**Hand-over after the visit: AC servo motor for a robot axis**

The customer makes servo drives and will build this motor on its own lines, 12,000 a year. Its largest press is 125 t. Assembly runs one shift, about 50 motors a day.

The motor drives one arm joint through a gearbox. It needs a holding brake and an absolute encoder.

**Output**
- 2 kW: 6.36 N m continuous at 3000 rpm, 19.1 N m peak, 5000 rpm at most
- Amplifier: three-phase, 200 V, 15 A continuous, 50 A peak
- Shaft tip carries 686 N across and 196 N towards the motor, for 20,000 h at 3000 rpm

**Brake**
- Holds at least 7 N m with the power off; the held shaft may rock by 1° in all
- Supply 24 V, sagging to 21.6 V

**Encoder**
- 17 bits a turn; keeps counting turns through a power cut
- RS-485, 5 V, and a 3.6 V battery in the cabinet
- Can be exchanged without taking the motor off the arm

**Must fit**
- Arm face: pilot 95 × 3 and bolt circle 115 as in IEC FF115, but with four M6 screws
- Pinion: shaft 19 h6, tip 55 from the mounting face, 6 mm key, M5 in the end
- Cable plugs: MIL-DTL-5015 size 20, inserts 20-15 (power) and 20-29 (signals), both plugged in from above

**Room and mass**
- 280 mm behind the mounting face, 110 mm above the axis, 55 mm to each side and below
- 9.5 kg at most

**Surroundings**
- Air at 0 to 40 °C, no fan. The arm wall draws heat like a painted aluminium plate of 300 × 300 × 12.
- IP67, except where the shaft leaves the motor. That side faces splashing gear oil.

---

**What the shaft end asks for**

6.36 N m at 314 rad/s is 2.0 kW, so the rating agrees with itself. The hard load is 686 N at the tip. I put the front bearing's centre 16 mm behind the mounting face and the rear one's at 128, a span of 112. The tip then overhangs by 71. The rear bearing sees 686 × 71 / 112 = 435 N and the front one 1121 N.

A 6205 in front, with about 14 kN of dynamic rating, lasts (14 / 1.121)³ = 1950 million turns, or 10,800 h at 3000 rpm. That misses 20,000 h. A 6206 with 19.5 kN gives 29,000 h. The 196 N along the shaft is under a fifth of that bearing's load, too little to shorten its life. At the rear a 6203 with 9.6 kN gives 60,000 h, and its 40 mm ring passes through the stator's bore.

The shaft is C45, turned and ground. Its weakest section is the inner end of the output keyway, 45 mm from the tip: 30.9 N m on a section modulus of 541 mm³ is 57 MPa. With a notch factor of 2.5 that is 143 MPa; C45 endures about 250. Between the bearings the load bows a plain 24 mm shaft by about 0.012 mm, small against the 0.4 mm running gap.

**Three machines in 280 mm**

From the front come the motor, the brake and the encoder. A brake between the bearings would put lining dust beside the magnets, and servicing it would mean drawing the rotor. So it sits behind the rear bearing, with the encoder last, where it comes off first.

One long casting could hold everything, but at 0.7° of draft a 114 mm stator frame alone would be 1.4 mm a side out of parallel, all to be bored away. I use an extruded 6063 frame instead, with its cooling fins running along it. The front flange, brake housing, encoder housing and power base are die-cast A380, with about 0.5 mm left on the machined faces. At 12,000 a year the dies are justified. Spigots centre the joints. The flange is 10 mm thick, the frame 114 long, and the two housings 57 and 65.

The rear bearing's 435 N bends the flange joint by 435 × 118 = 51.3 N m. With the screws 52.6 mm from the axis, that adds up to 51.3 / (2 × 0.0526) = 488 N to the most loaded of the four M4.

**Filling the slots**

The core is 92 outside, 48 inside and 72 long, with twelve teeth and eight poles. In a one-piece ring the slot opening is only 1.7 mm at the bore. The wire measures 1.5 over its enamel, so no winding needle gets in. I split the ring into twelve T segments of 0.5 mm sheet, wind each with 19 turns while its sides are open, and then slide them together.

The frame is shrunk on with 0.16 mm. From 20 to 155 °C the aluminium outgrows the core by 92 × 11.4e-6 × 135 = 0.14, which leaves 0.02. The bore's JS7 can take nearly all of that, so the grip at 155 °C isn't shown; a tighter shrink must be worked out. A key backs it up.

The rotor carries two rows of eight magnets on sintered cores. Cogging repeats every 360 / 24 = 15°, so I offset the rows by 7.5° to cancel its main order. At 5000 rpm a 13.3 g magnet pulls outwards with 78 N, or 0.14 MPa on its bond, and an aramid wrap backs that.

I estimate 6.5 N m at 12.7 A and 19.4 N m at 42 A with hot magnets, both still to be tested. The back voltage is estimated at 170 V at 5000 rpm, which leaves 30 V. Copper loss is 3 × 12.7² × 0.15 = 73 W cold. Total loss at the rating is nearer 228 W hot, with the coils at about 136 °C; this too must be measured. Epoxy potting carries heat from the coils to the frame.

**Letting the rear bearing slide**

Hot, the aluminium frame outgrows the shaft by about 0.13 mm over the bearing span. The front bearing is therefore clamped and the rear one floats. A 40 mm bore cut straight into A380 would open by 40 × 9.8e-6 × 100 = 0.04 mm more than the steel ring. So the ring runs in a steel sleeve, pressed in and then fine-bored in place. The front ring's 62 mm bore has no sleeve and opens by 0.06 mm in the same way, so when hot that ring relies on its clamping. At a friction of 0.15 the ring needs 65 N to slide, and the wave spring gives 90 N, or 82 N once the frame has grown.

**Holding with the power off**

A permanent-magnet brake is released by cancelling its field within a band of current. With a supply that sags by 10 % and a coil that heats up, I prefer springs. Six springs of 78.5 N make 471 N on two lined faces at a mean radius of 30.5 mm. At a friction of 0.28 that is 471 × 2 × 0.0305 × 0.28 = 8.0 N m.

Hot and at 21.6 V the coil should pull about 900 N (to be tested) against 498 N with the springs fully pressed. The gap is only 0.2 mm, so ground spacers are graded to each stack. The armature, blanked from 5 mm plate, is the heaviest press job: 442 mm of cut × 5 × 320 MPa = 710 kN, or 72 t.

**Keeping the encoder still**

A code disc fixed straight to the motor shaft would move about 0.2 mm along the axis as the motor warms, a quarter of the 0.8 mm optical gap. The encoder therefore has its own two bearings and a spindle on a 1:10 cone. A flat spring lets its base move along but not turn. Cones stick, so the spindle is tapped M4. The M3 clamping screw passes through that thread, and an M4 × 20 in its place pushes on the shaft's end and lifts the encoder off.

**Leads and seals**

Three 2 mm² phase leads run from the power receptacle down a duct, through a grommet in the frame, to a ring-shaped circuit board that joins the coils. Two 0.5 mm² brake leads follow them to a plug under a flat cover. The earth lead has its own screw on the frame. The encoder receptacle stands on a hump over the encoder, with a short harness to the board.

The housing O-rings are 1.5 mm cord in 1.2 mm of room, a squeeze of a fifth. I expect the case to pass 100 °C, so they and the cut gaskets are HNBR. A case that hot burns a hand at a touch, and a guard in the 5 mm left at each side would hold the heat in. So the warning triangle on the frame is the one for hot surfaces, and the manual must say to let the motor cool before anyone touches it. The customer has yet to say who can reach it. An FKM lip seal faces the gear oil at the shaft. At 5000 rpm its lip runs at 6.3 m/s and wants a seat of about 55 HRC, so the C45 must be hardened there; that isn't in the model yet.

Bearings, seals, magnets, brake coil, code disc, optics and receptacles are bought.

**Building and opening it**

Stator, rotor with flange, brake housing and encoder are built on separate benches, which suits one shift. The potted stator takes the rotor from the front. The brake housing, brake and encoder housing follow from behind, then the encoder with its receptacle and end plate, then the power base with its receptacle, and last the oil seal, the shaft key and the labels. To exchange the encoder, the end plate and the harness plug come off and the lamp's two leads are unsoldered from the board. Then the board, the central screw and two coupling screws come out. The new unit's zero is taught again.

**Against the brief**

- Continuous and peak torque: to be tested. The estimates clear the targets by only 2 %. The currents of 12.7 and 42 A are inside the amplifier's 15 and 50.
- 5000 rpm on 200 V: to be tested; 170 V estimated.
- Shaft loads: met for the shaft, 57 MPa nominal; whether the clamped front ring stays put when hot is to be tested, and if it creeps the flange needs a steel sleeve too. Life: met for fatigue at 29,000 h; grease life in a bearing near 115 °C is to be worked out before release, and tested.
- Brake: by calculation 8.0 N m new and 7.6 N m when worn to a 0.4 mm gap. That clears 7 by 0.6 N m on an assumed friction, so holding is to be tested worn; if it slips, the springs must be stronger. Rocking: 0.1 / 12 + 0.15 / 37.5 rad = 0.7° as drawn, but teeth and notches still need tolerances: 0.06 mm more at the teeth makes 1°. Release at 21.6 V: to be tested, at the worn gap too. The wear allowance is just 0.2 mm, so this brake holds and must not do routine stopping.
- Encoder: the 17-bit disc, the turn magnet and the pins for supplies and RS-485 are there, but the board's turn counter and RS-485 driver aren't drawn yet; accuracy is to be tested. It may reach 110 °C, so its electronics are 125 °C grades. Exchange on the arm: to be tested, since the lamp's two leads must be soldered on the spot; a small plug should replace those joints.
- Arm face, shaft end and plugs: met, with pilot 95 × 3, four 7 mm holes on 115, shaft 19 h6 to 55, 6 mm key, M5, and inserts 20-15 and 20-29 facing up.
- Size: met, 251 mm behind the face, 100 above the axis, 50 to each side and below. Mated cable plugs rise past 110; the customer must still say if they may. Mass: met, 8.5 kg.
- Cooling without a fan in 40 °C air: to be tested.
- IP67: to be tested. The weak spot is the gasket under the power base, which may need 4.3 kN where its screws give 4.4; more screws would mend it.
- Press: met, 72 t of 125. One shift for 50 a day: to be tested on the line; no bench may take over 480 / 50 = 9.6 min.

design.py (build123d, millimetres) builds the pieces and their assembly, and ends with product, the parts list, where each made piece names the folder of its shop programs. Its other words: bodies: what moves as one, the first standing still; joins: how the copies of a body hold; joints: a tree, each at 0 in the pose drawn; after: joints that move first; stops: copies that meet at the end of a range; springs: their two ends; cables: drawn only; order: each copy with the way it comes from, and how far; show: about six seconds of the product at work; stands: false if it is held, hung or bolted down; mounted: what a wall, door or bench holds; part_of: the larger machine; in_place: wound, tied or threaded where it sits; carries: the load of its use; yearly: how many are made in a year; spec: the ratings, loads, sizes and flows of such a product; drives: what moves each axis; tools: tool points with their payload; tolerances: datums, sizes and fits that matter, by piece. Part 1 of 3:

FILE: design.py
"""2 kW AC servo motor for a robot axis, with a spring-applied brake and an absolute encoder."""
import functools
import math

from build123d import *


# Round pieces are drawn about z, which points out along the shaft; y points up.
# A size that ends in _AT is a station on the axis, counted from the mounting face.
HALF = 50
STOCK = 0.5  # left on castings where they are machined
LEAD_IN = 0.5
PLAY = 0.04  # off each spigot's diameter
TIGHT, K5 = 0.04, 0.01  # on the diameter: shrink fits on the shaft, the bearings' seats
SHRINK, SEAT_UNDER = 0.16, 0.04  # the closed stator measures 92.12 and its seat 91.96; the grip lasts to 155 C
GASKET, SQUEEZED, SNUG_HOLE = 1, 0.8, 3.2  # sheet of 60 Shore A; the screws' torque sets the squeeze
CORD, GROOVE_W, GROOVE_DEEP = 1.5, 2, 1.2  # O-rings
SPIGOT_L = 4
CLEAR = {2.5: 2.7, 3: 3.4, 4: 4.5, 5: 5.5}
PITCH = {2.5: 0.45, 3: 0.5, 4: 0.7, 5: 0.8}

# Front flange: pilot 95 and bolt circle 115 as IEC 60072 FF115, with four holes for M6
FLANGE_T, CORNER_T, CORNER_R, EAR_T, EAR_D, EAR_RIB = 10, 5, 65, 9.3, 13, 4
PILOT_D, PILOT_L, MOUNT_PCD, MOUNT_D = 95, 3, 115, 7
RECESS_R, RECESS_DEEP = (23, 43), 1
COUNTERBORE_D, COUNTERBORE_DEEP = 7.5, 4.5
CORED_SLOT_R, CORED_SLOT_FROM, CORED_SLOT_ARC, CORED_SLOT_W, CORED_SLOT_DEEP = 47.7, (12, 52), 26, 2.8, 4.5  # in the joint face
FRONT_BEARING, FRONT_BEARING_AT = (30, 62, 16), -8  # 6206
OIL_SEAL = (24, 38, 6)
FRONT_BOSS_R, RING_PROUD = 35, 0.25  # the outer ring stands proud of its boss, so that the retainer clamps it
RETAINER_D, RETAINER_BORE, RETAINER_T, RETAINER_PCD, SUNK_HEAD_D = 82, 54, 3, 71, 6.7
SEAL_ROOM = 1.1  # between the oil seal's back and the shaft's step

# Frame: each face has a bolt block at one edge and fins at the other
FRAME_AT, FRAME_L, BARREL_R = -FLANGE_T, 114, 49.5
NOTCH, BLOCK_FROM = 32.5, 23.5
FRAME_FINS = ((-17.7, 2), (-10.7, 2), (10.7, 2), (17.7, 2), (-24.7, 2))  # place, thickness
EDGE_FIN, TOP_FLAT = 2.7, (-20, 21.5)
SERRATION_PITCH, SERRATION_W, SERRATION_DEEP = 1.3, 1, 0.5
RELIEF_L, RELIEF_D, RELIEF_FROM = 36, 8, 39.7  # room for the mounting bolts' key
TIE_BOLT = (28, 44.5)
FRAME_RAW_D, FRAME_FRONT_D = 90, 91
LEAD_SLOT_AT, LEAD_SLOT, GROMMET_SEAT, GROMMET_T = -115.6, (14, 8, 2), (18, 1.5), 4
PHASE_LEAD_D, BRAKE_LEAD_D, LEADS_AT, PHASE_LANES, BRAKE_LANES = 2.2, 1.3, -117.9, (4.9, 2, -4.9), (-2.45, -0.45)
STATOR_KEY, STATOR_KEY_AT, STATOR_KEY_FLOOR = (5, 14), -84, 44.8  # under the power base

# Brake housing
BRAKE_HOUSING_AT, BRAKE_HOUSING_L, HOUSING_DRAFT = FRAME_AT - FRAME_L, 57, 0.7
HOUSING_R, SLAB, BLOCK_TO, BLOCK_L = 48.7, (-32, 24), 33.8, 40
POCKET_FROM, POCKET_TO, SLOT_FROM, POCKET_FLOOR_R = -5, -47, -17, 46.5
EAR_BOLT, EAR_T_REAR = (-27, 44), 6
HUMP_W, HUMP_TOP, HUMP_FROM = 39, 64, -43.3
BAND_FROM, BAND_STEP = -46.5, 0.3  # the seam of the rear band; round the barrel it steps down with the draft
PAD_TOP = 51
COVER_AT, COVER_L, COVER_W, COVER_T = -145, 40, (41, 45), 1.5
COVER_SCREWS = [(x, y) for x in (-15.5, 15.5) for y in (-15.5, 15.5)]
REAR_BEARING, REAR_BEARING_AT = (17, 40, 12), -122  # 6203
WAVE_GAP, BRAKE_ROOM_D, BRAKE_PILOT_D = 1.7, 90, 26
SLEEVE_D, SLEEVE_TIGHT = 45, 0.08  # the steel seat in which the rear bearing floats
G6 = 0.009  # the least play of the 6203's outer ring, ISO 286
SLEEVE_BORE = REAR_BEARING[1] + G6  # as fine-bored in the housing
LONG_CORE, SHORT_CORE, HUMP_CORES = (-25.5, 43.8), (20.6, 44.6), [(-19.6, 45.2), (19.6, 45.2)]  # they lighten the top face
TRAY_FLOOR, WALL_HOLE = 45.8, (0, 36, 8.5)  # the brake's plug passes the hole

# Encoder housing
ENCODER_HOUSING_AT, ENCODER_HOUSING_L = BRAKE_HOUSING_AT - BRAKE_HOUSING_L, 65
OCTAGON, OCTAGON_FLAT, CROWN_W, CROWN_TOP, CROWN_R = 37, 18.5, 37, 59, 10
FINNED_L, FIN_PITCH, SIDE_FINS, CORNER_FINS = 39, 8.5, 5, (-11, -3.5, 4)
PEDESTAL_L, END_T = 38, 2
COVER_WALL, ENCODER_FLOOR = 3.5, -4.5
END_SCREWS = [(0, 54.5), (-27, 21.7), (27, 21.7), (-18, -31), (18, -31)]
END_HOLES, END_HOLE_D = [(-10, 55), (10, 55), (-33, 17), (33, 17), (0, -32)], 3
DUST_SEAL, SEAL_SHOULDER_D, SEAL_BOSS_END, ENCODER_SEAT = (12, 22, 5), 17, -8, -14

# Receptacles: MIL-DTL-5015 shell size 20, coupling thread 1 1/4-18 UNEF
POWER_AT, SIGNAL_AT = -92.5, -200
SHELL_SQUARE, SHELL_SCREWS, SHELL_T, SHELL_D, SHELL_L, SHELL_BORE = 38.1, 29.4, 3.2, 31.75, 19, 28
SHELL_REAR_D, SHELL_REAR_L, INSERT_TOP, PIN_TOP, CUP_END = 28.6, 7, 7, 18, -10
SHELL_HOLES = [(x * SHELL_SCREWS / 2, y * SHELL_SCREWS / 2) for x in (-1, 1) for y in (-1, 1)]
POWER_PIN_D, SIGNAL_PIN_D, SIGNAL_HOLE_D = 2.4, 1.6, 29.6
SHELL_KEY_TURN, POWER_PIN_R, SIGNAL_PIN_R, FIRST_PIN = 90, 6.6, (8.5, 4.2), 30  # inserts 20-15 and 20-29: pin A is the first clockwise from the key

# Power base
BASE_W, BASE_H, DUCT_TO, DUCT_W, FOOT_FROM, FOOT_W, FOOT_H = 39.6, 26.2, -29, 17.6, -17, 44, 5.7
DUCT_H, DUCT_ROUND, DUCT_BLEND = 25.5, 1.2, 2.5
FOOT_SCREWS = [(-23, -14.5), (-23, 14.5)]
FLOOR_SCREWS, FLOOR_T, BASE_BORE = [(9.5, -9), (9.5, 9)], 3, 32
EARTH_SCREW, EARTH_WINDOW, LUG_T, LUG_L, WASHER_T = (-3.5, 10.5), (-8, 1, -11, 15, 4.4), 0.8, 12, 0.9  # in the frame, through the floor
GASKET_RIM, GASKET_BAR = 3.5, 7
TOOTHED_WASHER = (3.2, 6, 0.4)  # they earth the base and the shells across the gaskets

# Stator: 12 T segments, each wound with 19 turns before the ring is closed; four coils in series a phase, in star
# 0.15 ohm a phase; with hot magnets 6.5 N m at 12.7 A and 19.4 N m at 42 A; cold, 170 V at 5000 rpm
STATOR_D, STATOR_BORE, STACK_AT, LAMINATIONS, LAMINATION_T = 92, 48, -36, 144, 0.5
STACK_L = LAMINATIONS * LAMINATION_T
TEETH, TOOTH_W, TIP_W, TIP_TO, FLANK_FROM, YOKE_FROM, SLOT_R = 12, 7.5, 10.8, 24.2, 25.6, 40.3, 0.5
TONGUE_AT, TONGUE_R = 43.9, 0.8
TOOTH_PITCH = 360 / TEETH
STATOR_TURN = TOOTH_PITCH / 2  # one tooth stands upright, under the key
PEG_X, PEG_D, LINER_T, LINER_R, LINER_TO, LINER_LAP = 43, 2, 0.25, 0.3, 10.4, 2  # the liners lap the saddles at both ends
SEPARATOR_FROM, SEPARATOR_TO, SEPARATOR_LAP = 24.8, 41.2, 7
CROWN_T, CHEEK_H = 2.7, 7.6
WIRE_D, WIRE_PITCH, WIRE_BEND, FIRST_LANE = 1.4, 1.51, 2.1, 39.29  # IEC 60317 grade 2, 1.502 over the enamel
LAYERS = (range(0, 9), range(7, 0, -1), range(2, 5))  # the lanes of each layer's turns, counted from the yoke
BOARD_T, RING_D, RING_BORE, PHASE_PAD_R, RING_HOLE, PHASE_HOLE = 1.6, 86, 52, 30.5, 1.7, 2.1
TERMINAL_D, TERMINAL_L, TERMINAL_H = 2.8, 5, 1.8
RING_AT, POTTING_R = STACK_AT - STACK_L - CHEEK_H, FRAME_FRONT_D / 2

# Rotor: 8 poles, 0.6 from the teeth; the skew between the two rows cancels the 24th order of cogging, and the magnets' crown the 48th
POLES, SKEW, RIDGE_H, MAGNET_SEAT, MAGNET_R, MAGNET_CROWN, MAGNET_W, WRAP_T = 8, 7.5, 0.7, 19.5, 23.4, 15, 15.2, 0.2
CORE_SEAT_D, ROW_L, BALANCE_D, BALANCE_T = 24, STACK_L / 2, 36, 3
CORE_KEY = (5, 56)

# Shaft end 19 h6 with a DIN 6885 A key and a DIN 332 D M5 centre
SHAFT_D, SHAFT_TIP_AT, SHOULDER_AT = 19, 55, 5
CENTRES = (8, 4.5)  # mouths at the tip and at the rear end
KEY, KEY_AT, KEY_DEEP = (6, 40), 30, 3.5
HUB_KEY, HUB_KEY_DEEP, HUB_SEAT_D, HUB_TIGHT = (5, 10), 3, 14, 0.015
KEYWAY_W, KEYWAY_DEEP = HUB_KEY[0] + 0.03, 2.3  # in the rotor's cores and the brake's hub, DIN 6885
SHAFT_END_D, TAPER_AT, SHAFT_END_AT, TAPER = 8, -193, -205, 1 / 10  # the encoder's cone

# Brake: 6 springs of 78 N on two faces at 30.5 mm hold 10 N m at the lining's friction of 0.35, and 8 N m at 0.28
# Hot and at 21.6 V the coil pulls 900 N across the new gap, and lifts the springs up to a gap of 0.4
BRAKE_AT, BRAKE_D, BRAKE_BODY_L, BRAKE_PCD, SPRING_PCD, BRAKE_GAP = -139, 85, 23, 73, 75, 0.2
COIL_R, COIL_DEEP, COIL_LEAD_D = (22, 32.5), 17.5, 5
SPRINGS, SPRING_D, SPRING_WIRE, SPRING_COILS, SPRING_FITTED, SPRING_FREE, SPRING_POCKET_D = 6, 7, 1.3, 7, 16, 19.5, 7.5
ARMATURE_T, DISC_T, LINING_T, PLATE_T, DISC_D, LINING_BORE, SPACER_D, SPACER_BORE = 4.8, 1.8, 1.6, 3.75, 67, 55, 7, 4.2  # a lining's thickness includes its bond
SPACER_L = BRAKE_GAP + ARMATURE_T + DISC_T + 2 * LINING_T
POLE_AT = BRAKE_AT - BRAKE_BODY_L
HUB_AT, HUB_L, HUB_TEETH, HUB_ROOT_R, HUB_TIP_R, HUB_NOSE = POLE_AT - 1, 12, 12, 11, 13, 0.9
FLANK_PLAY, NOTCH_PLAY = 0.05, 0.15
PLATE_BORE = 2 * HUB_TIP_R + 1  # of armature and counter plate

# Encoder: it runs on two bearings of its own and rides on the shaft's cone; a flat spring keeps its base from turning
# Its lamp, array, plug and board parts are grades for 125 C
COUPLING_T, COUPLING_FRAME, COUPLING_BORE, COUPLING_EYE, COUPLING_ARM_W, COUPLING_ROOT_W, EYE_D = 0.3, 33, 24, (-10, 21.5), 1.2, 3.5, 7
ENCODER_BASE_AT, ENCODER_BASE_D, ENCODER_BASE_T, BASE_PAD_H = ENCODER_HOUSING_AT + ENCODER_SEAT - COUPLING_T, 56, 3, 2.5
ENCODER_BEARINGS = (((12, 21, 5), -4.2), ((15, 24, 5), -10.7))  # 6801 and 6802, and their front faces on the base
BOND, LIGHT_FIT = 0.02, 0.005  # on the diameter of their outer and inner seats
POST_R, POST_D, DOWEL, DOWEL_R, DOWEL_DEEP, DOWEL_PILOT, TRACK_R, LAMP_D, LAMP_L = 23.5, 6, (2, 6), 24.5, 4, (1.9, 4.6), 17, 4.7, 10.5
CODE_DISC, TURN_MAGNET, DISC_FLANGE_D, DISC_FLANGE_T, DISC_SEAT_L, CENTRING = (10, 39, 1), (10, 14, 2.5), 22, 2, 4, 0.1
ARRAY, OPTICAL_GAP, SOCKET, SOCKET_Y, LAMP_PAD_Y = (5, 5, 1.2), 0.8, (16, 4.5, 8), 22, 26.2
JACK_THREAD = 4  # in the disc hub: the M3 screw passes through it, and an M4 in its place lifts the encoder off the cone
BEARING_HUB_END = ENCODER_BEARINGS[1][1] - ENCODER_BEARINGS[1][0][2]
DISC_SEAT = BEARING_HUB_END - 1 - DISC_FLANGE_T
POST_L = CODE_DISC[2] + OPTICAL_GAP + ARRAY[2] - DISC_SEAT
ENCODER_BOARD_AT, ENCODER_BOARD_D, ENCODER_BOARD_BORE = ENCODER_BASE_AT - POST_L, 57, 16

LABEL_T, RATING_LABEL_AT, WARNING_LABEL_AT = 0.15, -41, -66.5


def polar(r, degrees):
    return r * math.cos(math.radians(degrees)), r * math.sin(math.radians(degrees))


def turned(point, degrees):
    c, s = polar(1, degrees)
    return point[0] * c - point[1] * s, point[0] * s + point[1] * c, *point[2:]


def ring_of(point, count):
    return [turned(point, k * 360 / count) for k in range(count)]


def pin_circle(letters, r, first):
    """Pins by their letters, clockwise on the mating face; the first lies so many degrees past the key."""
    return {letter: polar(r, SHELL_KEY_TURN - first - k * 360 / len(letters)) for k, letter in enumerate(letters)}


def lean(depth, degrees):
    return depth * math.tan(math.radians(degrees))


TIE_BOLTS, EAR_BOLTS, MOUNT_HOLES = ring_of(TIE_BOLT, 4), ring_of(EAR_BOLT, 4), ring_of(polar(MOUNT_PCD / 2, 45), 4)
RETAINER_SCREWS, SPRING_SPOTS = ring_of((RETAINER_PCD / 2, 0), 4), ring_of((SPRING_PCD / 2, 0), SPRINGS)
SPACER_SPOTS, BRAKE_SCREWS = ring_of((0, SPRING_PCD / 2), 3), ring_of((0, -BRAKE_PCD / 2), 3)
POSTS, DOWELS = ring_of((0, -POST_R), 3), ring_of(polar(DOWEL_R, 50), 2)
EYE_R = math.hypot(*COUPLING_EYE)
ENCODER_SCREWS, COUPLING_SCREWS = ring_of((EYE_R, 0), 2), ring_of((0, EYE_R), 2)
TOOTH_ANGLES = [(k + 0.5) * TOOTH_PITCH for k in range(TEETH)]
PHASE_PADS = [polar(PHASE_PAD_R, a) for a in TOOTH_ANGLES[1:4]]
POWER_PINS = {**pin_circle("ABCDEF", POWER_PIN_R, FIRST_PIN), "G": (0, 0)}
SIGNAL_PINS = {**pin_circle("ABCDEFGHJKLM", SIGNAL_PIN_R[0], FIRST_PIN), **pin_circle("NPRST", SIGNAL_PIN_R[1], 0)}


def outline(corners):
    """A flat face through (x, y) corners; a third number rounds that corner."""
    with BuildSketch() as flat:
        Polygon(*[c[:2] for c in corners], align=None)
        for radius in sorted({c[2] for c in corners if len(c) > 2}):
            fillet([v for v in flat.vertices() if any(c[2:] == (radius,) and math.dist(c[:2], (v.X, v.Y)) < 1e-6 for c in corners)], radius)
    return flat.sketch


def section(corners):
    """Half a section through (r, z) corners, to be revolved about z."""
    return Plane.XZ * outline(corners)


def patch(x0, x1, y0, y1, radius):
    return outline([(x0, y0, radius), (x1, y0, radius), (x1, y1, radius), (x0, y1, radius)])


def discs(spots, d):
    with BuildSketch() as flat:
        with Locations(*spots):
            Circle(d / 2)
    return flat.sketch


def at(z, sketch):
    return Pos(0, 0, z) * sketch


def above(y, z=0):
    """A plane over the top face, with its normal up and its x along the shaft."""
    return Plane((0, y, z), x_dir=(0, 0, 1), z_dir=(0, 1, 0))


def bores(plane, spots, d, depth, thread=False, mouth=0.3, run_out=3):
    """Holes into a plane, with a chamfered mouth; a tapped one is drilled some pitches on and ends in the drill's point."""
    core = (d - PITCH[d]) / 2 if thread else 0
    floor = [(core, -depth), (core, -depth - run_out * PITCH[d]), (0, -depth - run_out * PITCH[d] - lean(core, 20))] if thread else [(0, -depth)]
    with BuildPart() as one:
        revolve(section([(0, 0), (d / 2 + mouth, 0), *([(d / 2, -mouth)] if mouth else []), (d / 2, -depth), *floor]), Axis.Z)
    return [plane.location * Pos(x, y) * one.part for x, y in spots]


def cored(plane, spots, d, depth, draft=3):
    """Tapered pins of a die; the screw holes that they start are drilled to size afterwards."""
    with BuildPart() as pins:
        extrude(plane * discs(spots, d), -depth, taper=draft)
    return pins.part


def front(z):
    return Plane.XY.offset(z)


def rear(z):
    """A face that looks away from the shaft's tip; mirrored() gives its x and y."""
    return Plane((0, 0, z), x_dir=(-1, 0, 0), z_dir=(0, 0, -1))


def mirrored(spots):
    return [(-x, y) for x, y in spots]


def spigot(d, root, way):
    """Outline of a spigot from its tip to its root."""
    r, tip = (d - PLAY) / 2, root + way * SPIGOT_L
    return [(r - LEAD_IN, tip), (r, tip - way * LEAD_IN), (r, root)]


def seal_groove(d, root, way):
    """Radius at the floor, and both flanks, of a spigot's O-ring groove."""
    return d / 2 - GROOVE_DEEP, root + way * 0.6, root + way * (0.6 + GROOVE_W)


def groove_section(floor, z0, z1, out=3):
    return section([(floor, z0), (floor + out, z0), (floor + out, z1), (floor, z1)])


def cut_away(contour, z=None, r=None):
    """What the lathe takes off: all between a contour and a height z, or a radius r."""
    (r0, z0), (r1, z1) = contour[0], contour[-1]
    ends = [(r1, z), (r0, z)] if r is None else [(r, z1), (r, z0)]
    return section([*contour, *[e for e in ends if e not in contour]])


# ---------------------------------------------------------------- housing

SEAL_FLOOR = PILOT_L - OIL_SEAL[2]
FRONT_SEAT_R, FRONT_BEARING_END = FRONT_BEARING[1] / 2, FRONT_BEARING_AT - FRONT_BEARING[2]
FRONT_BOSS_AT = FRONT_BEARING_END + RING_PROUD
FLANGE_FACE = [(OIL_SEAL[1] / 2 - 1, PILOT_L), (PILOT_D / 2 - LEAD_IN, PILOT_L), (PILOT_D / 2, PILOT_L - LEAD_IN), (PILOT_D / 2, 0), (CORNER_R + 1, 0)]
FLANGE_JOINT = [(40, -FLANGE_T - SPIGOT_L), *spigot(FRAME_FRONT_D, -FLANGE_T, -1), (61, -FLANGE_T)]
FLANGE_BEARING_SEAT = [(FRONT_SEAT_R + 1.5, FRONT_BOSS_AT - 1), (FRONT_SEAT_R, FRONT_BOSS_AT + LEAD_IN), (FRONT_SEAT_R, FRONT_BEARING_AT), (27, FRONT_BEARING_AT)]
FLANGE_SEAL_SEAT = [(OIL_SEAL[1] / 2 + 1.5, PILOT_L + 1), (OIL_SEAL[1] / 2, PILOT_L - LEAD_IN), (OIL_SEAL[1] / 2, SEAL_FLOOR), (16.5, SEAL_FLOOR)]
FLANGE_GROOVE = seal_groove(FRAME_FRONT_D, -FLANGE_T, -1)
FLANGE_BOSS_FACE = [(FRONT_SEAT_R - 1, FRONT_BOSS_AT), (RETAINER_D / 2, FRONT_BOSS_AT)]


@functools.cache
def flange_pins():
    """Cored from the front: the bolt holes, and blind holes that lighten the feet of the retainer's bosses."""
    with BuildPart() as pins:
        for z, spots, d, depth in ((0, MOUNT_HOLES, MOUNT_D - 0.5, 8), (0, TIE_BOLTS, COUNTERBORE_D - 0.5, COUNTERBORE_DEEP), (PILOT_L, RETAINER_SCREWS, 4.8, 15)):
            add(cored(front(z + STOCK), spots, d, depth))
    return pins.part


@functools.cache
def flange_casting():
    top, spigot_end, spigot_r, boss_end = PILOT_L + STOCK, -FLANGE_T - SPIGOT_L - STOCK, FRAME_FRONT_D / 2 + STOCK, FRONT_BOSS_AT - STOCK
    with BuildSketch() as plate:
        Rectangle(2 * HALF, 2 * HALF)
        Circle(CORNER_R, mode=Mode.INTERSECT)
        fillet(plate.vertices(), 3)
    with BuildSketch() as cross:
        RectangleRounded(2 * HALF, 2 * NOTCH, 1)
        RectangleRounded(2 * NOTCH, 2 * HALF, 1)
        Circle(BARREL_R)
    with BuildSketch() as ear:
        with Locations((MOUNT_PCD / 2, 0)):
            Circle(EAR_D / 2)
            for way in (135, 225):
                Rectangle(EAR_D / 2 + 3, EAR_RIB, rotation=way, align=(Align.MIN, Align.CENTER))
        with Locations((BARREL_R, 0)):
            Rectangle(8, 5)
    with BuildPart() as casting:
        extrude(at(STOCK, plate.sketch), -CORNER_T - STOCK, taper=1.5)
        extrude(at(STOCK, cross.sketch), -FLANGE_T - 2 * STOCK, taper=1.5)
        for angle in range(45, 360, 90):
            extrude(at(-CORNER_T, Rot(0, 0, angle) * ear.sketch), CORNER_T - EAR_T, taper=3)
        revolve(section([(0, top), (RECESS_R[0] - 0.5, top), (RECESS_R[0], PILOT_L - RECESS_DEEP), (RECESS_R[1], PILOT_L - RECESS_DEEP), (RECESS_R[1] + 0.5, top),
                         (PILOT_D / 2 + 0.4, top), (PILOT_D / 2 + 0.6, STOCK), (spigot_r + 0.1, -FLANGE_T - STOCK), (spigot_r - 0.1, spigot_end), (0, spigot_end)]), Axis.Z)
        # cored between the bearing boss and the spigot, with eight ribs and four bosses for the retainer's screws
        revolve(section([(0, -2), (41.3, -2, 1.5), (42, spigot_end), (0, spigot_end)]), Axis.Z, mode=Mode.SUBTRACT)
        revolve(section([(0, -2), (FRONT_BOSS_R + 2.1, -2), (FRONT_BOSS_R + 0.55, -3.5), (FRONT_BOSS_R, boss_end), (0, boss_end)]), Axis.Z)
        for angle in range(0, 360, 45):
            extrude(at(-2, Rot(0, 0, angle) * patch(33, 43, -1.9, 1.9, 1)), -9, taper=3)
        extrude(at(-2, discs(RETAINER_SCREWS, 7.6)), boss_end + 2, taper=1.2)
        add(cored(rear(boss_end), RETAINER_SCREWS, 2.6, 7), mode=Mode.SUBTRACT)
        with BuildSketch(front(-FLANGE_T - STOCK)):
            for angle in range(0, 360, 90):
                for start in CORED_SLOT_FROM:
                    SlotArc(CenterArc((0, 0), CORED_SLOT_R, angle + start, CORED_SLOT_ARC), CORED_SLOT_W)
        extrude(amount=CORED_SLOT_DEEP, taper=5, mode=Mode.SUBTRACT)
        add(flange_pins(), mode=Mode.SUBTRACT)
        revolve(section([(0, top), (18.7, top), (18.3, SEAL_FLOOR + STOCK), (17.1, SEAL_FLOOR + STOCK), (17, -5.5), (27.8, -5.5, 1), (28, FRONT_BEARING_AT - STOCK),
                         (FRONT_SEAT_R - 0.9, FRONT_BEARING_AT - STOCK), (FRONT_SEAT_R - 0.2, boss_end), (0, boss_end)]), Axis.Z, mode=Mode.SUBTRACT)
    return casting.part


def make_front_flange():
    with BuildPart() as flange:
        add(flange_casting())
        revolve(cut_away(FLANGE_FACE, z=PILOT_L + 2), Axis.Z, mode=Mode.SUBTRACT)
        revolve(cut_away(FLANGE_JOINT, z=-FLANGE_T - SPIGOT_L - 2), Axis.Z, mode=Mode.SUBTRACT)
        revolve(cut_away(FLANGE_BEARING_SEAT, r=0), Axis.Z, mode=Mode.SUBTRACT)
        revolve(cut_away(FLANGE_SEAL_SEAT, r=0), Axis.Z, mode=Mode.SUBTRACT)
        revolve(groove_section(*FLANGE_GROOVE), Axis.Z, mode=Mode.SUBTRACT)
        revolve(cut_away(FLANGE_BOSS_FACE, z=FRONT_BOSS_AT - 2), Axis.Z, mode=Mode.SUBTRACT)
        add(bores(rear(FRONT_BOSS_AT), RETAINER_SCREWS, 3, TAPPED["retainer"], thread=True), mode=Mode.SUBTRACT)
        add(bores(front(0), MOUNT_HOLES, MOUNT_D, FLANGE_T), mode=Mode.SUBTRACT)
        add(bores(front(0), TIE_BOLTS, COUNTERBORE_D, COUNTERBORE_DEEP, mouth=0), mode=Mode.SUBTRACT)
        add(bores(front(0), TIE_BOLTS, CLEAR[4], FLANGE_T, mouth=0), mode=Mode.SUBTRACT)
    return flange.part


def make_bearing_retainer(sunk=True):
    """It clamps the front bearing's outer ring against its shoulder; the screws' heads lie flush, clear of the winding."""
    with BuildPart() as retainer:
        add(make_tube(RETAINER_BORE, RETAINER_D, RETAINER_T))
        add(bores(front(RETAINER_T), RETAINER_SCREWS, CLEAR[3], RETAINER_T, mouth=sunk * (SUNK_HEAD_D - CLEAR[3]) / 2), mode=Mode.SUBTRACT)
    return retainer.part


STATOR_SEAT_R, STATOR_STOP = (STATOR_D - SEAT_UNDER) / 2, STACK_AT - FRAME_AT
FRAME_FRONT_BORE = [(FRAME_FRONT_D / 2 + LEAD_IN, 0), (FRAME_FRONT_D / 2, -LEAD_IN), (FRAME_FRONT_D / 2, STATOR_STOP)]
FRAME_REAR_BORE = [(STATOR_SEAT_R + LEAD_IN, -FRAME_L), (STATOR_SEAT_R, LEAD_IN - FRAME_L), (STATOR_SEAT_R, STATOR_STOP)]
FOOT_HOLES, FLOOR_HOLES, EARTH_HOLES = ([(POWER_AT - FRAME_AT + x, y) for x, y in spots] for spots in (FOOT_SCREWS, FLOOR_SCREWS, [EARTH_SCREW]))
FOOT_RUN_OUT = 1.6  # pitches: the foot's screws stand outside the seal, so their holes end in the wall
RELIEF_WALL = NOTCH - SERRATION_DEEP + RELIEF_D / 2
TAPPED = {"flange": 12, "tie": 12, "ear": 11.5, "cover": 6.5, "shell": 7, "end": 7, "plate": 9, "post": 6, "tip": 12.5, "disc": 8.5, "foot": 4.3, "retainer": 8, "coupling": 6.5}  # thread depths


def frame_section():
    tooth = [(-SERRATION_W / 2, 0), (0, -SERRATION_DEEP), (SERRATION_W / 2, 0)]
    with BuildSketch() as face:
        for x, thick in FRAME_FINS:
            add(patch(x - thick / 2, x + thick / 2, 40, HALF, 0.5))
        add(patch(-NOTCH, EDGE_FIN - NOTCH, 35, HALF, 0.5))
        add(patch(BLOCK_FROM, NOTCH, 35, HALF, 0.5))
        for side in (-1, 1):
            with Locations(*[Location((side * NOTCH, 40.6 + k * SERRATION_PITCH), -90 * side) for k in range(7)]):
                add(outline(tooth), mode=Mode.SUBTRACT)
        with Locations((TIE_BOLT[0], HALF)), GridLocations(SERRATION_PITCH, 0, 6, 1):
            add(outline(tooth), mode=Mode.SUBTRACT)
    with BuildSketch() as whole:
        Circle(BARREL_R)
        with PolarLocations(0, 4):
            add(face.sketch)
        add(patch(*TOP_FLAT, 40, HALF, 0.5))
        Circle(FRAME_RAW_D / 2, mode=Mode.SUBTRACT)
    return whole.sketch


def make_frame():
    with BuildPart() as frame:
        extrude(frame_section(), -FRAME_L)
        revolve(cut_away(FRAME_FRONT_BORE, r=0), Axis.Z, mode=Mode.SUBTRACT)
        revolve(cut_away(FRAME_REAR_BORE, r=0), Axis.Z, mode=Mode.SUBTRACT)
        with BuildSketch():
            with PolarLocations(0, 4):
                with Locations((RELIEF_FROM + 8, RELIEF_WALL)):
                    SlotCenterToCenter(16, RELIEF_D)
                with Locations((RELIEF_WALL, RELIEF_FROM + 8)):
                    SlotCenterToCenter(16, RELIEF_D, rotation=90)
        extrude(amount=-RELIEF_L, mode=Mode.SUBTRACT)
        with BuildSketch(above(HALF, LEAD_SLOT_AT - FRAME_AT)):
            RectangleRounded(LEAD_SLOT[1], LEAD_SLOT[0], LEAD_SLOT[2])
        with BuildSketch(above(HALF, STATOR_KEY_AT - FRAME_AT)):
            SlotOverall(STATOR_KEY[1], STATOR_KEY[0])
        extrude(amount=-8, mode=Mode.SUBTRACT)
        with BuildSketch(above(HALF, LEAD_SLOT_AT - FRAME_AT)):
            RectangleRounded(LEAD_SLOT[1], GROMMET_SEAT[0], LEAD_SLOT[2])
        extrude(amount=-GROMMET_SEAT[1], mode=Mode.SUBTRACT)
        add(bores(front(0), TIE_BOLTS, 4, TAPPED["flange"], thread=True), mode=Mode.SUBTRACT)
        add(bores(rear(-FRAME_L), mirrored(TIE_BOLTS), 5, TAPPED["tie"], thread=True), mode=Mode.SUBTRACT)
        add(bores(above(HALF), FOOT_HOLES, 3, TAPPED["foot"], thread=True, run_out=FOOT_RUN_OUT), mode=Mode.SUBTRACT)
        add(bores(above(HALF), FLOOR_HOLES, 3, 9), mode=Mode.SUBTRACT)
        add(bores(above(HALF), EARTH_HOLES, 4, 9), mode=Mode.SUBTRACT)
    return frame.part


def make_lead_grommet():
    """It lines the frame's slot and grips each lead; its two ears lie under the base gasket."""
    (wide, long, radius), (ears, ear_t), proud = LEAD_SLOT, GROMMET_SEAT, 0.2
    with BuildPart() as grommet:
        for across, deep in ((ears, ear_t), (wide, GROMMET_T)):
            with BuildSketch():
                RectangleRounded(long + proud, across + proud, radius + proud / 2)
            extrude(amount=-deep)
        for lanes, d in ((PHASE_LANES, PHASE_LEAD_D), (BRAKE_LANES, BRAKE_LEAD_D)):
            extrude(discs([(LEADS_AT - LEAD_SLOT_AT, lane) for lane in lanes], d), -GROMMET_T, mode=Mode.SUBTRACT)
    return grommet.part


def joint_outline(inset=0):
    """Where the brake housing meets the encoder housing: a barrel with a slab on each face."""
    with BuildSketch() as flat:
        Circle(HOUSING_R - inset)
        with PolarLocations(0, 4):
            add(patch(SLAB[0] + inset, SLAB[1] - inset, 20, HALF - inset, 3 - inset))
    return flat.sketch


def coves():
    """The blends from the top face up into the hump's sides."""
    with BuildSketch() as flat:
        with BuildLine():
            Polyline((22.2, 48.8), (22.2, 47.5), (-22.2, 47.5), (-22.2, 48.8))
            RadiusArc((-22.2, 48.8), (-19, 53), -4.5)
            Line((-19, 53), (19, 53))
            RadiusArc((19, 53), (22.2, 48.8), -4.5)
        make_face()
    return flat.sketch


def cover_outline():
    (narrow, wide), half = COVER_W, COVER_L / 2
    return [(-half, -narrow / 2, 3), (half, -wide / 2, 3), (half, wide / 2, 3), (-half, narrow / 2, 3)]


REAR_SEAT_R, REAR_SEAT_FROM = REAR_BEARING[1] / 2, REAR_BEARING_AT - BRAKE_HOUSING_AT + 1
WAVE_FLOOR, BRAKE_SEAT = REAR_SEAT_FROM - 1 - REAR_BEARING[2] - WAVE_GAP, BRAKE_AT - BRAKE_HOUSING_AT
SLEEVE_SEAT_R, SLEEVE_L, REAR_BOSS_R = (SLEEVE_D - SLEEVE_TIGHT) / 2, REAR_SEAT_FROM - WAVE_FLOOR, SLEEVE_D / 2 + 3.8
BRAKE_HOUSING_JOINT = [(40, SPIGOT_L), *spigot(2 * STATOR_SEAT_R, 0, 1), (62, 0)]
BRAKE_HOUSING_SEAT = [(SLEEVE_SEAT_R + 1.5, REAR_SEAT_FROM + 1), (SLEEVE_SEAT_R, REAR_SEAT_FROM - LEAD_IN), (SLEEVE_SEAT_R, WAVE_FLOOR), (BRAKE_PILOT_D / 2, WAVE_FLOOR), (BRAKE_PILOT_D / 2, BRAKE_SEAT - 1)]
BRAKE_HOUSING_MOUTH = [(BRAKE_ROOM_D / 2 + LEAD_IN, -BRAKE_HOUSING_L), (BRAKE_ROOM_D / 2, LEAD_IN - BRAKE_HOUSING_L), (BRAKE_ROOM_D / 2, SPIGOT_L + 1 - BRAKE_HOUSING_L), (BRAKE_ROOM_D / 2 - 1, SPIGOT_L + 2 - BRAKE_HOUSING_L)]
BRAKE_HOUSING_PADS = [(BRAKE_D / 2 + 0.3, BRAKE_SEAT), (BRAKE_PILOT_D / 2 - 2, BRAKE_SEAT)]
BRAKE_HOUSING_GROOVE = seal_groove(2 * STATOR_SEAT_R, 0, 1)
COVER_Z = COVER_AT - BRAKE_HOUSING_AT
BRAKE_ROOM = [(0, -4), (BRAKE_ROOM_D / 2 - 1.6, -4, 1.5), (BRAKE_ROOM_D / 2 - 0.4, -BRAKE_HOUSING_L - STOCK), (0, -BRAKE_HOUSING_L - STOCK)]
TRAY, TRAY_WINGS, TRAY_DROP = (-16, 16, -12, 12, 3), (-12, 12, -17.5, 17.5, 2), (7.5, 15.5, -9, 9, 2)


@functools.cache
def face_pockets():
    """The pockets between the ribs of one face of the brake housing, as a side core leaves them."""
    with BuildPart() as pockets:
        extrude(above(HALF + 1) * patch(POCKET_TO, POCKET_FROM, -16.8, 16.8, 0.8), -2.8, taper=3)
        for x0, x1, z in ((-10, 10, POCKET_FROM), (-16.8, -12, POCKET_FROM), (12, 16.8, POCKET_FROM), (-24.2, -18.6, POCKET_FROM), (18.6, 24.2, SLOT_FROM)):
            extrude(above(HALF + 1) * patch(POCKET_TO, z, x0, x1, 0.8), -12, taper=3)
        Cylinder(POCKET_FLOOR_R, 2 * BRAKE_HOUSING_L, mode=Mode.SUBTRACT)
    return pockets.part


@functools.cache
def brake_housing_pins():
    """Cored from the front: the leads' hole, the screw holes, and two holes that lighten the top face."""
    with BuildPart() as pins:
        for spots, d, depth, draft in (([WALL_HOLE[:2]], WALL_HOLE[2], 4 + STOCK, 4), (TIE_BOLTS, 5.1, BLOCK_L / 2, 1.8), (BRAKE_SCREWS, 3.2, 9, 2),
                                       ([LONG_CORE], 7, 41, 1.5), ([SHORT_CORE], 4.6, 19, 2)):
            add(cored(front(STOCK), spots, d, depth, draft))
    return pins.part


@functools.cache
def hump_pins():
    """Cored from the rear, in and beside the hump."""
    face = rear(-BRAKE_HOUSING_L - STOCK)
    with BuildPart() as pins:
        extrude(face * patch(-16, 16, 48, HUMP_TOP - 3, 2.5), -10.5, taper=3)
        add(cored(face, HUMP_CORES, 3.8, 14, 2))
    return pins.part


@functools.cache
def brake_housing_casting():
    end, spigot_r = -BRAKE_HOUSING_L - STOCK, STATOR_SEAT_R + STOCK
    with BuildPart() as casting:
        extrude(at(STOCK, joint_outline()), BAND_FROM - STOCK, taper=HOUSING_DRAFT)
        extrude(at(BAND_FROM, joint_outline(lean(STOCK - BAND_FROM, HOUSING_DRAFT) + BAND_STEP)), end - BAND_FROM, taper=HOUSING_DRAFT)
        for angle in range(0, 360, 90):
            extrude(at(STOCK, Rot(0, 0, angle) * patch(18, BLOCK_TO, 30, HALF, 1.5)), -BLOCK_L - STOCK, taper=HOUSING_DRAFT)
        for angle in (90, 180, 270):
            add(Rot(0, 0, angle) * face_pockets(), mode=Mode.SUBTRACT)
        extrude(above(HALF - 2, COVER_Z) * outline(cover_outline()), PAD_TOP + STOCK - HALF + 2, taper=2)
        for z, step in ((BAND_FROM, 0), (HUMP_FROM, BAND_STEP)):
            side = HUMP_W / 2 + 0.4 - step
            extrude(above(HALF - 2) * outline([(end - 1, -side), (z + 0.3, -side, 1), (z + 0.3, side, 1), (end - 1, side)]), HUMP_TOP - step - HALF + 2, taper=1.2)
        extrude(at(end, coves()), POCKET_TO - end)
        # the brake's room, the bearing wall and the tray for the brake's plug
        revolve(section(BRAKE_ROOM), Axis.Z, mode=Mode.SUBTRACT)
        revolve(section([(41.4, STOCK), (spigot_r + 0.1, STOCK), (spigot_r - 0.1, SPIGOT_L + STOCK), (41.8, SPIGOT_L + STOCK)]), Axis.Z)
        revolve(section([(0, REAR_SEAT_FROM), (REAR_BOSS_R, REAR_SEAT_FROM), (REAR_BOSS_R + 0.3, STOCK), (REAR_BOSS_R + 1.4, -4), (REAR_BOSS_R + 0.3, -5.1),
                         (REAR_BOSS_R - 0.2, BRAKE_SEAT - STOCK, 1), (0, BRAKE_SEAT - STOCK)]), Axis.Z)
        for angle in (-90, 30, 150):
            extrude(at(-4, discs([polar(BRAKE_PCD / 2, angle)], 9)), BRAKE_SEAT + 4 - STOCK, taper=2.5)
            extrude(at(-4, Rot(0, 0, angle) * patch(REAR_BOSS_R - 2, 45, -1.8, 1.8, 1)), -8, taper=3)
        revolve(section([(0, REAR_SEAT_FROM), (SLEEVE_SEAT_R - 0.25, REAR_SEAT_FROM), (SLEEVE_SEAT_R - 0.85, WAVE_FLOOR + STOCK), (BRAKE_PILOT_D / 2 - 0.3, WAVE_FLOOR + STOCK),
                         (BRAKE_PILOT_D / 2 - 0.6, BRAKE_SEAT - STOCK), (0, BRAKE_SEAT - STOCK)]), Axis.Z, mode=Mode.SUBTRACT)
        add(brake_housing_pins(), mode=Mode.SUBTRACT)
        add(cored(rear(-BLOCK_L), mirrored(TIE_BOLTS), 5.1, BLOCK_L / 2 - 2, 1.8), mode=Mode.SUBTRACT)
        add(cored(rear(end), mirrored(EAR_BOLTS), 3.2, 9, 2), mode=Mode.SUBTRACT)
        add(hump_pins(), mode=Mode.SUBTRACT)
        add(cored(above(PAD_TOP + STOCK, COVER_Z), COVER_SCREWS, 2.6, 7), mode=Mode.SUBTRACT)
        split(bisect_by=front(end))
        extrude(above(PAD_TOP + STOCK, COVER_Z) * patch(*TRAY), TRAY_FLOOR - PAD_TOP - STOCK, taper=4, mode=Mode.SUBTRACT)
        extrude(above(PAD_TOP + STOCK, COVER_Z) * patch(*TRAY_WINGS), TRAY_FLOOR - PAD_TOP - STOCK, taper=4, mode=Mode.SUBTRACT)
        extrude(above(TRAY_FLOOR, COVER_Z) * patch(*TRAY_DROP), -6, taper=4, mode=Mode.SUBTRACT)
    return casting.part


def make_brake_housing():
    with BuildPart() as housing:
        add(brake_housing_casting())
        revolve(cut_away(BRAKE_HOUSING_JOINT, z=SPIGOT_L + 2), Axis.Z, mode=Mode.SUBTRACT)
        revolve(cut_away(BRAKE_HOUSING_SEAT, r=0), Axis.Z, mode=Mode.SUBTRACT)
        revolve(cut_away(BRAKE_HOUSING_MOUTH, r=0), Axis.Z, mode=Mode.SUBTRACT)
        revolve(cut_away(BRAKE_HOUSING_PADS, z=BRAKE_SEAT - 2), Axis.Z, mode=Mode.SUBTRACT)
        revolve(groove_section(*BRAKE_HOUSING_GROOVE), Axis.Z, mode=Mode.SUBTRACT)
        split(bisect_by=front(-BRAKE_HOUSING_L))
        extrude(above(PAD_TOP, COVER_Z) * patch(-21, 21, -25, 25, 1), 2, mode=Mode.SUBTRACT)
        add(bores(rear(-BLOCK_L), mirrored(TIE_BOLTS), CLEAR[5], BLOCK_L, mouth=0), mode=Mode.SUBTRACT)
        add(bores(rear(-BRAKE_HOUSING_L), mirrored(EAR_BOLTS), 4, TAPPED["ear"], thread=True), mode=Mode.SUBTRACT)
        add(bores(front(STOCK), BRAKE_SCREWS, 4, STOCK - BRAKE_SEAT), mode=Mode.SUBTRACT)
        add(bores(above(PAD_TOP, COVER_Z), COVER_SCREWS, 3, TAPPED["cover"], thread=True), mode=Mode.SUBTRACT)
    return housing.part


SLEEVE_OUTSIDE = [(SLEEVE_D / 2 - LEAD_IN, 0), (SLEEVE_D / 2, LEAD_IN), (SLEEVE_D / 2, SLEEVE_L - LEAD_IN), (SLEEVE_D / 2 - LEAD_IN, SLEEVE_L)]


def make_bearing_sleeve():
    """As it stands in the brake housing: it is pressed in with stock in its bore, and is fine-bored there."""
    with BuildPart() as sleeve:
        revolve(section([*SLEEVE_OUTSIDE, *bore_outline(SLEEVE_BORE, SLEEVE_L, LEAD_IN)[::-1]]), Axis.Z)
    return sleeve.part


def end_outline(grow=0, inside=False):
    """The encoder cover: an octagon with a crown for the harness."""
    a, b, w, top = OCTAGON + grow, OCTAGON_FLAT + lean(grow, 22.5), CROWN_W / 2 + grow, CROWN_TOP + grow
    r = 3 if inside else 1.5
    side = [(b, -a, r), (a, -b, r), (a, b, r), (w, a + b - w, 1), (w, top, CROWN_R + grow)]
    return side + [(-x, y, radius) for x, y, radius in reversed(side)]


def fin(place, root, tip):
    """A cooling fin along the finned part, standing out along y; it thins and falls toward its round end."""
    rows = ((1 - EAR_T_REAR, tip, 3.3), (4 - FINNED_L, tip - 2.2, 2.2), (1.3 - FINNED_L, tip - 3.2, 2.1), (-FINNED_L, tip - 5.4, 2))
    with BuildPart() as blade:
        loft([at(z, patch(place - thick / 2, place + thick / 2, root, high, 0.8)) for z, high, thick in rows], ruled=True)
    return blade.part


SIGNAL_Z = SIGNAL_AT - ENCODER_HOUSING_AT
ENCODER_HOUSING_JOINT = [(40, SPIGOT_L), *spigot(BRAKE_ROOM_D, 0, 1), (69, 0)]
ENCODER_HOUSING_SEAT = [(DUST_SEAL[1] / 2 + 1.5, STOCK + 1), (DUST_SEAL[1] / 2, STOCK - LEAD_IN), (DUST_SEAL[1] / 2, -DUST_SEAL[2]), (SEAL_SHOULDER_D / 2 - 0.5, -DUST_SEAL[2])]
ENCODER_HOUSING_PADS = [(EYE_R + EYE_D / 2 + 1, ENCODER_SEAT), (EYE_R - EYE_D / 2 - 2, ENCODER_SEAT)]
ENCODER_HOUSING_GROOVE = seal_groove(BRAKE_ROOM_D, 0, 1)


@functools.cache
def encoder_room():
    with BuildSketch() as mouth:
        add(outline(end_outline(-COVER_WALL, inside=True)))
        for x, y in END_SCREWS:
            with Locations(Location((x, y), math.degrees(math.atan2(y, x))) * Pos(3, 0)):
                SlotCenterToCenter(6, 6.4, mode=Mode.SUBTRACT)
    with BuildPart() as room:
        extrude(at(-ENCODER_HOUSING_L - STOCK, mouth.sketch), ENCODER_HOUSING_L + STOCK + ENCODER_FLOOR, taper=1.2)
    return room.part


@functools.cache
def encoder_housing_pins():
    """Cored from the front, into the feet of the end plate's bosses."""
    return cored(front(STOCK), END_SCREWS[1:], 5, 18, 2.2)

@functools.cache
def encoder_housing_casting():
    end, spigot_r = -ENCODER_HOUSING_L - STOCK, BRAKE_ROOM_D / 2 + STOCK
    finned = OCTAGON + 1.7
    side_fins = [fin((k - SIDE_FINS // 2) * FIN_PITCH, 35, 48.8) for k in range(SIDE_FINS)]
    corner_fins = [fin(place, 37, 47.5 - abs(place) / 8) for place in CORNER_FINS]
    with BuildPart() as casting:
        extrude(at(STOCK, joint_outline(lean(BRAKE_HOUSING_L, HOUSING_DRAFT))), -EAR_T_REAR - STOCK, taper=2)
        extrude(at(STOCK, outline(end_outline(lean(ENCODER_HOUSING_L, HOUSING_DRAFT)))), end - STOCK, taper=HOUSING_DRAFT)
        flat = OCTAGON_FLAT + 1
        extrude(at(STOCK, outline([c for a in range(0, 360, 90) for c in (turned((finned, -flat, 2), a), turned((finned, flat, 2), a))])), -FINNED_L - STOCK, taper=0.8)
        extrude(at(STOCK, patch(-HUMP_W / 2 - 0.5, HUMP_W / 2 + 0.5, 25, HUMP_TOP + 0.9, 1)), -PEDESTAL_L - STOCK, taper=0.8)
        extrude(at(STOCK, coves()), -EAR_T_REAR - STOCK, taper=1.5)
        add([Rot(0, 0, angle) * blade for blade in side_fins for angle in (90, 180, 270)])
        add([Rot(0, 0, angle) * blade for blade in corner_fins for angle in range(45, 360, 90)])
        # the encoder's room, with the seal's boss and two pillars for the coupling
        add(encoder_room(), mode=Mode.SUBTRACT)
        revolve(section([(41.7, STOCK), (spigot_r + 0.1, STOCK), (spigot_r - 0.1, SPIGOT_L + STOCK), (42, SPIGOT_L + STOCK)]), Axis.Z)
        revolve(section([(0, ENCODER_FLOOR), (15.8, ENCODER_FLOOR), (14.8, ENCODER_FLOOR - 1), (14.6, SEAL_BOSS_END), (0, SEAL_BOSS_END)]), Axis.Z)
        extrude(at(ENCODER_FLOOR, discs(ENCODER_SCREWS, EYE_D + 0.6)), ENCODER_SEAT - ENCODER_FLOOR - STOCK, taper=3)
        revolve(section([(0, STOCK), (DUST_SEAL[1] / 2 - 0.25, STOCK), (DUST_SEAL[1] / 2 - 0.6, STOCK - DUST_SEAL[2]), (SEAL_SHOULDER_D / 2 + 0.3, STOCK - DUST_SEAL[2]),
                         (SEAL_SHOULDER_D / 2, SEAL_BOSS_END), (0, SEAL_BOSS_END)]), Axis.Z, mode=Mode.SUBTRACT)
        extrude(above(HUMP_TOP + 1, SIGNAL_Z) * discs([(0, 0)], SIGNAL_HOLE_D), -17, taper=2.5, mode=Mode.SUBTRACT)
        add(cored(above(HUMP_TOP + 1, SIGNAL_Z), SHELL_HOLES, 2.6, 7), mode=Mode.SUBTRACT)
        add(encoder_housing_pins(), mode=Mode.SUBTRACT)
    return casting.part


def make_encoder_housing():
    with BuildPart() as housing:
        add(encoder_housing_casting())
        revolve(cut_away(ENCODER_HOUSING_JOINT, z=SPIGOT_L + 2), Axis.Z, mode=Mode.SUBTRACT)
        revolve(cut_away(ENCODER_HOUSING_SEAT, r=0), Axis.Z, mode=Mode.SUBTRACT)
        revolve(cut_away(ENCODER_HOUSING_PADS, z=ENCODER_SEAT - 2), Axis.Z, mode=Mode.SUBTRACT)
        revolve(groove_section(*ENCODER_HOUSING_GROOVE), Axis.Z, mode=Mode.SUBTRACT)
        split(bisect_by=front(-ENCODER_HOUSING_L))
        split(bisect_by=above(HUMP_TOP), keep=Keep.BOTTOM)
        add(bores(front(0), EAR_BOLTS, CLEAR[4], EAR_T_REAR, mouth=0), mode=Mode.SUBTRACT)
        add(bores(front(STOCK), ENCODER_SCREWS, 3, STOCK - ENCODER_SEAT), mode=Mode.SUBTRACT)
        add(bores(rear(-ENCODER_HOUSING_L), mirrored(END_SCREWS), 3, TAPPED["end"], thread=True), mode=Mode.SUBTRACT)
        add(bores(above(HUMP_TOP, SIGNAL_Z), SHELL_HOLES, 3, TAPPED["shell"], thread=True), mode=Mode.SUBTRACT)
    return housing.part


DUCT_ROOM = (DUCT_TO + 2, -11, -6.7, 6.7, 2)


@functools.cache
def duct_room():
    with BuildPart() as room:
        extrude(at(-STOCK, patch(*DUCT_ROOM)), DUCT_H - 2, taper=3)
    return room.part


def duct_outline(inset):
    """The duct, with the blends that run into the base's wall."""
    wall, half = 0.3 + inset - BASE_W / 2, DUCT_W / 2 - inset
    side = [(DUCT_TO - 0.3 + inset, half, 2.5), (wall, half, DUCT_BLEND), (wall, half + 6, 2.5), (wall + 6, half + 6, 2.5)]
    return outline([(x, -y, r) for x, y, r in side] + side[::-1])


@functools.cache
def power_base_casting():
    with BuildPart() as casting:
        loft([at(z, duct_outline(lean(z + STOCK, 1))) for z in (-STOCK, DUCT_H)], ruled=True)
        fillet(casting.edges().group_by(Axis.Z)[-1], DUCT_ROUND)
        extrude(at(-STOCK, patch(-BASE_W / 2, BASE_W / 2, -BASE_W / 2, BASE_W / 2, 2)), BASE_H + 2 * STOCK, taper=1)
        extrude(at(-STOCK, patch(DUCT_TO - 0.6, FOOT_FROM, -FOOT_W / 2, FOOT_W / 2, 1)), FOOT_H + STOCK, taper=2)
        # the room for the leads, with a window for the earth lug
        extrude(at(BASE_H + STOCK, patch(-BASE_BORE / 2, BASE_BORE / 2, -BASE_BORE / 2, BASE_BORE / 2, 12)), FLOOR_T - BASE_H - STOCK, taper=1.6, mode=Mode.SUBTRACT)
        fillet(casting.edges().filter_by_position(Axis.Z, FLOOR_T, FLOOR_T), 0.8)
        extrude(at(FLOOR_T + 1, patch(*EARTH_WINDOW)), -FLOOR_T - 1 - STOCK, taper=2, mode=Mode.SUBTRACT)
        add(duct_room(), mode=Mode.SUBTRACT)
    return casting.part


def make_power_base():
    with BuildPart() as base:
        add(power_base_casting())
        split(bisect_by=Plane.XY)
        split(bisect_by=front(BASE_H), keep=Keep.BOTTOM)
        add(bores(front(BASE_H), SHELL_HOLES, 3, TAPPED["shell"], thread=True), mode=Mode.SUBTRACT)
        add(bores(rear(0), mirrored(FOOT_SCREWS + FLOOR_SCREWS), CLEAR[3], FOOT_H, mouth=0), mode=Mode.SUBTRACT)
    return base.part


def base_outline():
    side = [(BASE_W / 2, BASE_W / 2, 2), (FOOT_FROM, BASE_W / 2, 0.6), (FOOT_FROM, FOOT_W / 2, 1), (DUCT_TO - 1, FOOT_W / 2, 1)]
    return side + [(x, -y, r) for x, y, r in reversed(side)]


def make_base_gasket():
    """A narrow rim, with a bar that backs the floor under its screws and covers the stator's key."""
    half, bar_at = BASE_W / 2 - GASKET_RIM, FLOOR_SCREWS[0][0]
    with BuildPart() as gasket:
        extrude(outline(base_outline()), GASKET)
        extrude(patch(*DUCT_ROOM) + patch(-half, bar_at - GASKET_BAR / 2, -half, half, 1.5), GASKET, mode=Mode.SUBTRACT)
        extrude(patch(bar_at + GASKET_BAR / 2, half, -half, half, 1.5), GASKET, mode=Mode.SUBTRACT)
        extrude(discs(FOOT_SCREWS + FLOOR_SCREWS, SNUG_HOLE), GASKET, mode=Mode.SUBTRACT)
    return gasket.part


def make_lead_cover():
    with BuildPart() as cover:
        extrude(outline(cover_outline()), COVER_T)
        extrude(discs(COVER_SCREWS, CLEAR[3]), COVER_T, mode=Mode.SUBTRACT)
    return cover.part


def make_cover_gasket():
    with BuildPart() as gasket:
        extrude(outline(cover_outline()), GASKET)
        extrude(discs(COVER_SCREWS, SNUG_HOLE), GASKET, mode=Mode.SUBTRACT)
    return gasket.part


def make_end_plate():
    with BuildPart() as plate:
        extrude(outline(end_outline()), END_T)
        extrude(discs(END_SCREWS, CLEAR[3]), END_T, mode=Mode.SUBTRACT)
        extrude(discs(END_HOLES, END_HOLE_D), END_T, mode=Mode.SUBTRACT)
    return plate.part


def make_end_gasket():
    with BuildPart() as gasket:
        extrude(outline(end_outline()), GASKET)
        extrude(discs(END_SCREWS, SNUG_HOLE), GASKET, mode=Mode.SUBTRACT)
    return gasket.part


# ---------------------------------------------------------------- stator

SLOT_LINE = math.tan(math.radians(TOOTH_PITCH / 2))
JOINT_PROUD = math.pi * (SHRINK - SEAT_UNDER) / (2 * TEETH)  # on each joint face: it makes the closed ring larger by the rest of the shrink fit


def make_stator_lamination():
    """One T, with a tongue and a groove for its neighbours; the keyway in its back also holds it in the winding machine."""
    out, key = STATOR_D / 2 + 1, STATOR_KEY[0] / 2 + 0.05
    side = [(STATOR_BORE / 2 - 2, TIP_W / 2), (TIP_TO, TIP_W / 2), (FLANK_FROM, TOOTH_W / 2), (YOKE_FROM, TOOTH_W / 2, SLOT_R), *[(x, x * SLOT_LINE + JOINT_PROUD) for x in (YOKE_FROM, out)]]
    with BuildPart() as lamination:
        with BuildSketch():
            add(outline(side + [(x, -y, *r) for x, y, *r in reversed(side)]))
            Circle(STATOR_D / 2, mode=Mode.INTERSECT)
            Circle(STATOR_BORE / 2, mode=Mode.SUBTRACT)
            add(discs([polar(TONGUE_AT, TOOTH_PITCH / 2)], 2 * TONGUE_R))
            add(discs([polar(TONGUE_AT, -TOOTH_PITCH / 2)], 2 * TONGUE_R + PLAY), mode=Mode.SUBTRACT)
            add(discs([(PEG_X, 0)], PEG_D + 0.1), mode=Mode.SUBTRACT)
            add(patch(STATOR_KEY_FLOOR, out, -key, key, 0.25), mode=Mode.SUBTRACT)
        extrude(amount=LAMINATION_T)
    return lamination.part


SHOULDER_ANGLE = math.degrees(math.atan2((TIP_W - TOOTH_W) / 2, FLANK_FROM - TIP_TO))
LINER_L, IN_SLOT = STACK_L + 2 * LINER_LAP, Pos(0, LINER_T / 2) * Rot(90, 0, 0)


def liner_side(inset):
    """The liner's course over the tip's shoulder, along the flank and on under the yoke, so far inside the slot's wall."""
    wall, yoke, bend = TOOTH_W / 2 + inset, YOKE_FROM - inset, LINER_R + LINER_T - inset
    dx, dy = polar(inset, 90 - SHOULDER_ANGLE)
    return [(TIP_TO + dx, TIP_W / 2 + dy), (FLANK_FROM + lean(inset, SHOULDER_ANGLE / 2), wall, bend), (yoke, wall, bend), (yoke, LINER_TO)]


def make_slot_liner():
    with BuildPart() as liner:
        extrude(outline(liner_side(0) + liner_side(LINER_T)[::-1]), LINER_L / 2, both=True)
    return liner.part


def make_phase_separator():
    """A strip of film down the middle of a slot, between two phases and on past their end turns."""
    with BuildPart() as separator:
        extrude(patch(SEPARATOR_FROM, SEPARATOR_TO, -STACK_L / 2 - SEPARATOR_LAP, STACK_L / 2 + SEPARATOR_LAP, 1), LINER_T)
    return separator.part


def make_tooth_insulator():
    """The saddle that carries a coil's end turns: two cheeks, a window for the resin and a peg for the yoke. It has the tooth's outline, so that the liners lap it."""
    half, inner = TOOTH_W / 2, STATOR_BORE / 2 + 0.2
    with BuildPart() as saddle:
        with BuildSketch(Plane.YZ.offset(FLANK_FROM - 0.5)):
            add(outline([(-half, 0), (half, 0), (half - 0.05, CROWN_T, 1.3), (0.05 - half, CROWN_T, 1.3)]))
        extrude(amount=YOKE_FROM - FLANK_FROM + 1)
        extrude(patch(inner, FLANK_FROM, -half + 0.1, half - 0.1, 0.4), CHEEK_H - 0.8, taper=1.2)
        extrude(patch(YOKE_FROM, YOKE_FROM + 1.6, -9, 9, 0.4), CHEEK_H, taper=1)
        extrude(patch(YOKE_FROM + 0.5, STATOR_KEY_FLOOR - 0.3, -5.5, 5.5, 0.4), 1.6, taper=1)
        extrude(at(CROWN_T, patch(FLANK_FROM + 2, YOKE_FROM - 2, -1.8, 1.8, 0.8)), -CROWN_T, taper=3, mode=Mode.SUBTRACT)
        extrude(discs([(PEG_X, 0)], PEG_D), -2.4, taper=1)
    return saddle.part


TURNS = [(FIRST_LANE - lane * WIRE_PITCH, WIRE_BEND + layer * WIRE_PITCH) for layer, lanes in enumerate(LAYERS) for lane in lanes]  # x and bend radius
CROWN_Y, CROWN_Z = (core + WIRE_PITCH / 2 + 0.025 - WIRE_BEND for core in (TOOTH_W / 2 + LINER_T, STACK_L / 2 + CROWN_T))  # the centre of each corner
COIL_LEADS = [(FIRST_LANE, CROWN_Y + WIRE_BEND + WIRE_PITCH), (TURNS[-1][0], -CROWN_Y - TURNS[-1][1])]  # the start lies one layer out, clear of the first crossing
COIL_LEADS_AT = -(STACK_L / 2 + CHEEK_H + BOARD_T + 0.3)
COIL_STARTS, COIL_ENDS = ([turned(lead, a) for a in TOOTH_ANGLES] for lead in COIL_LEADS)
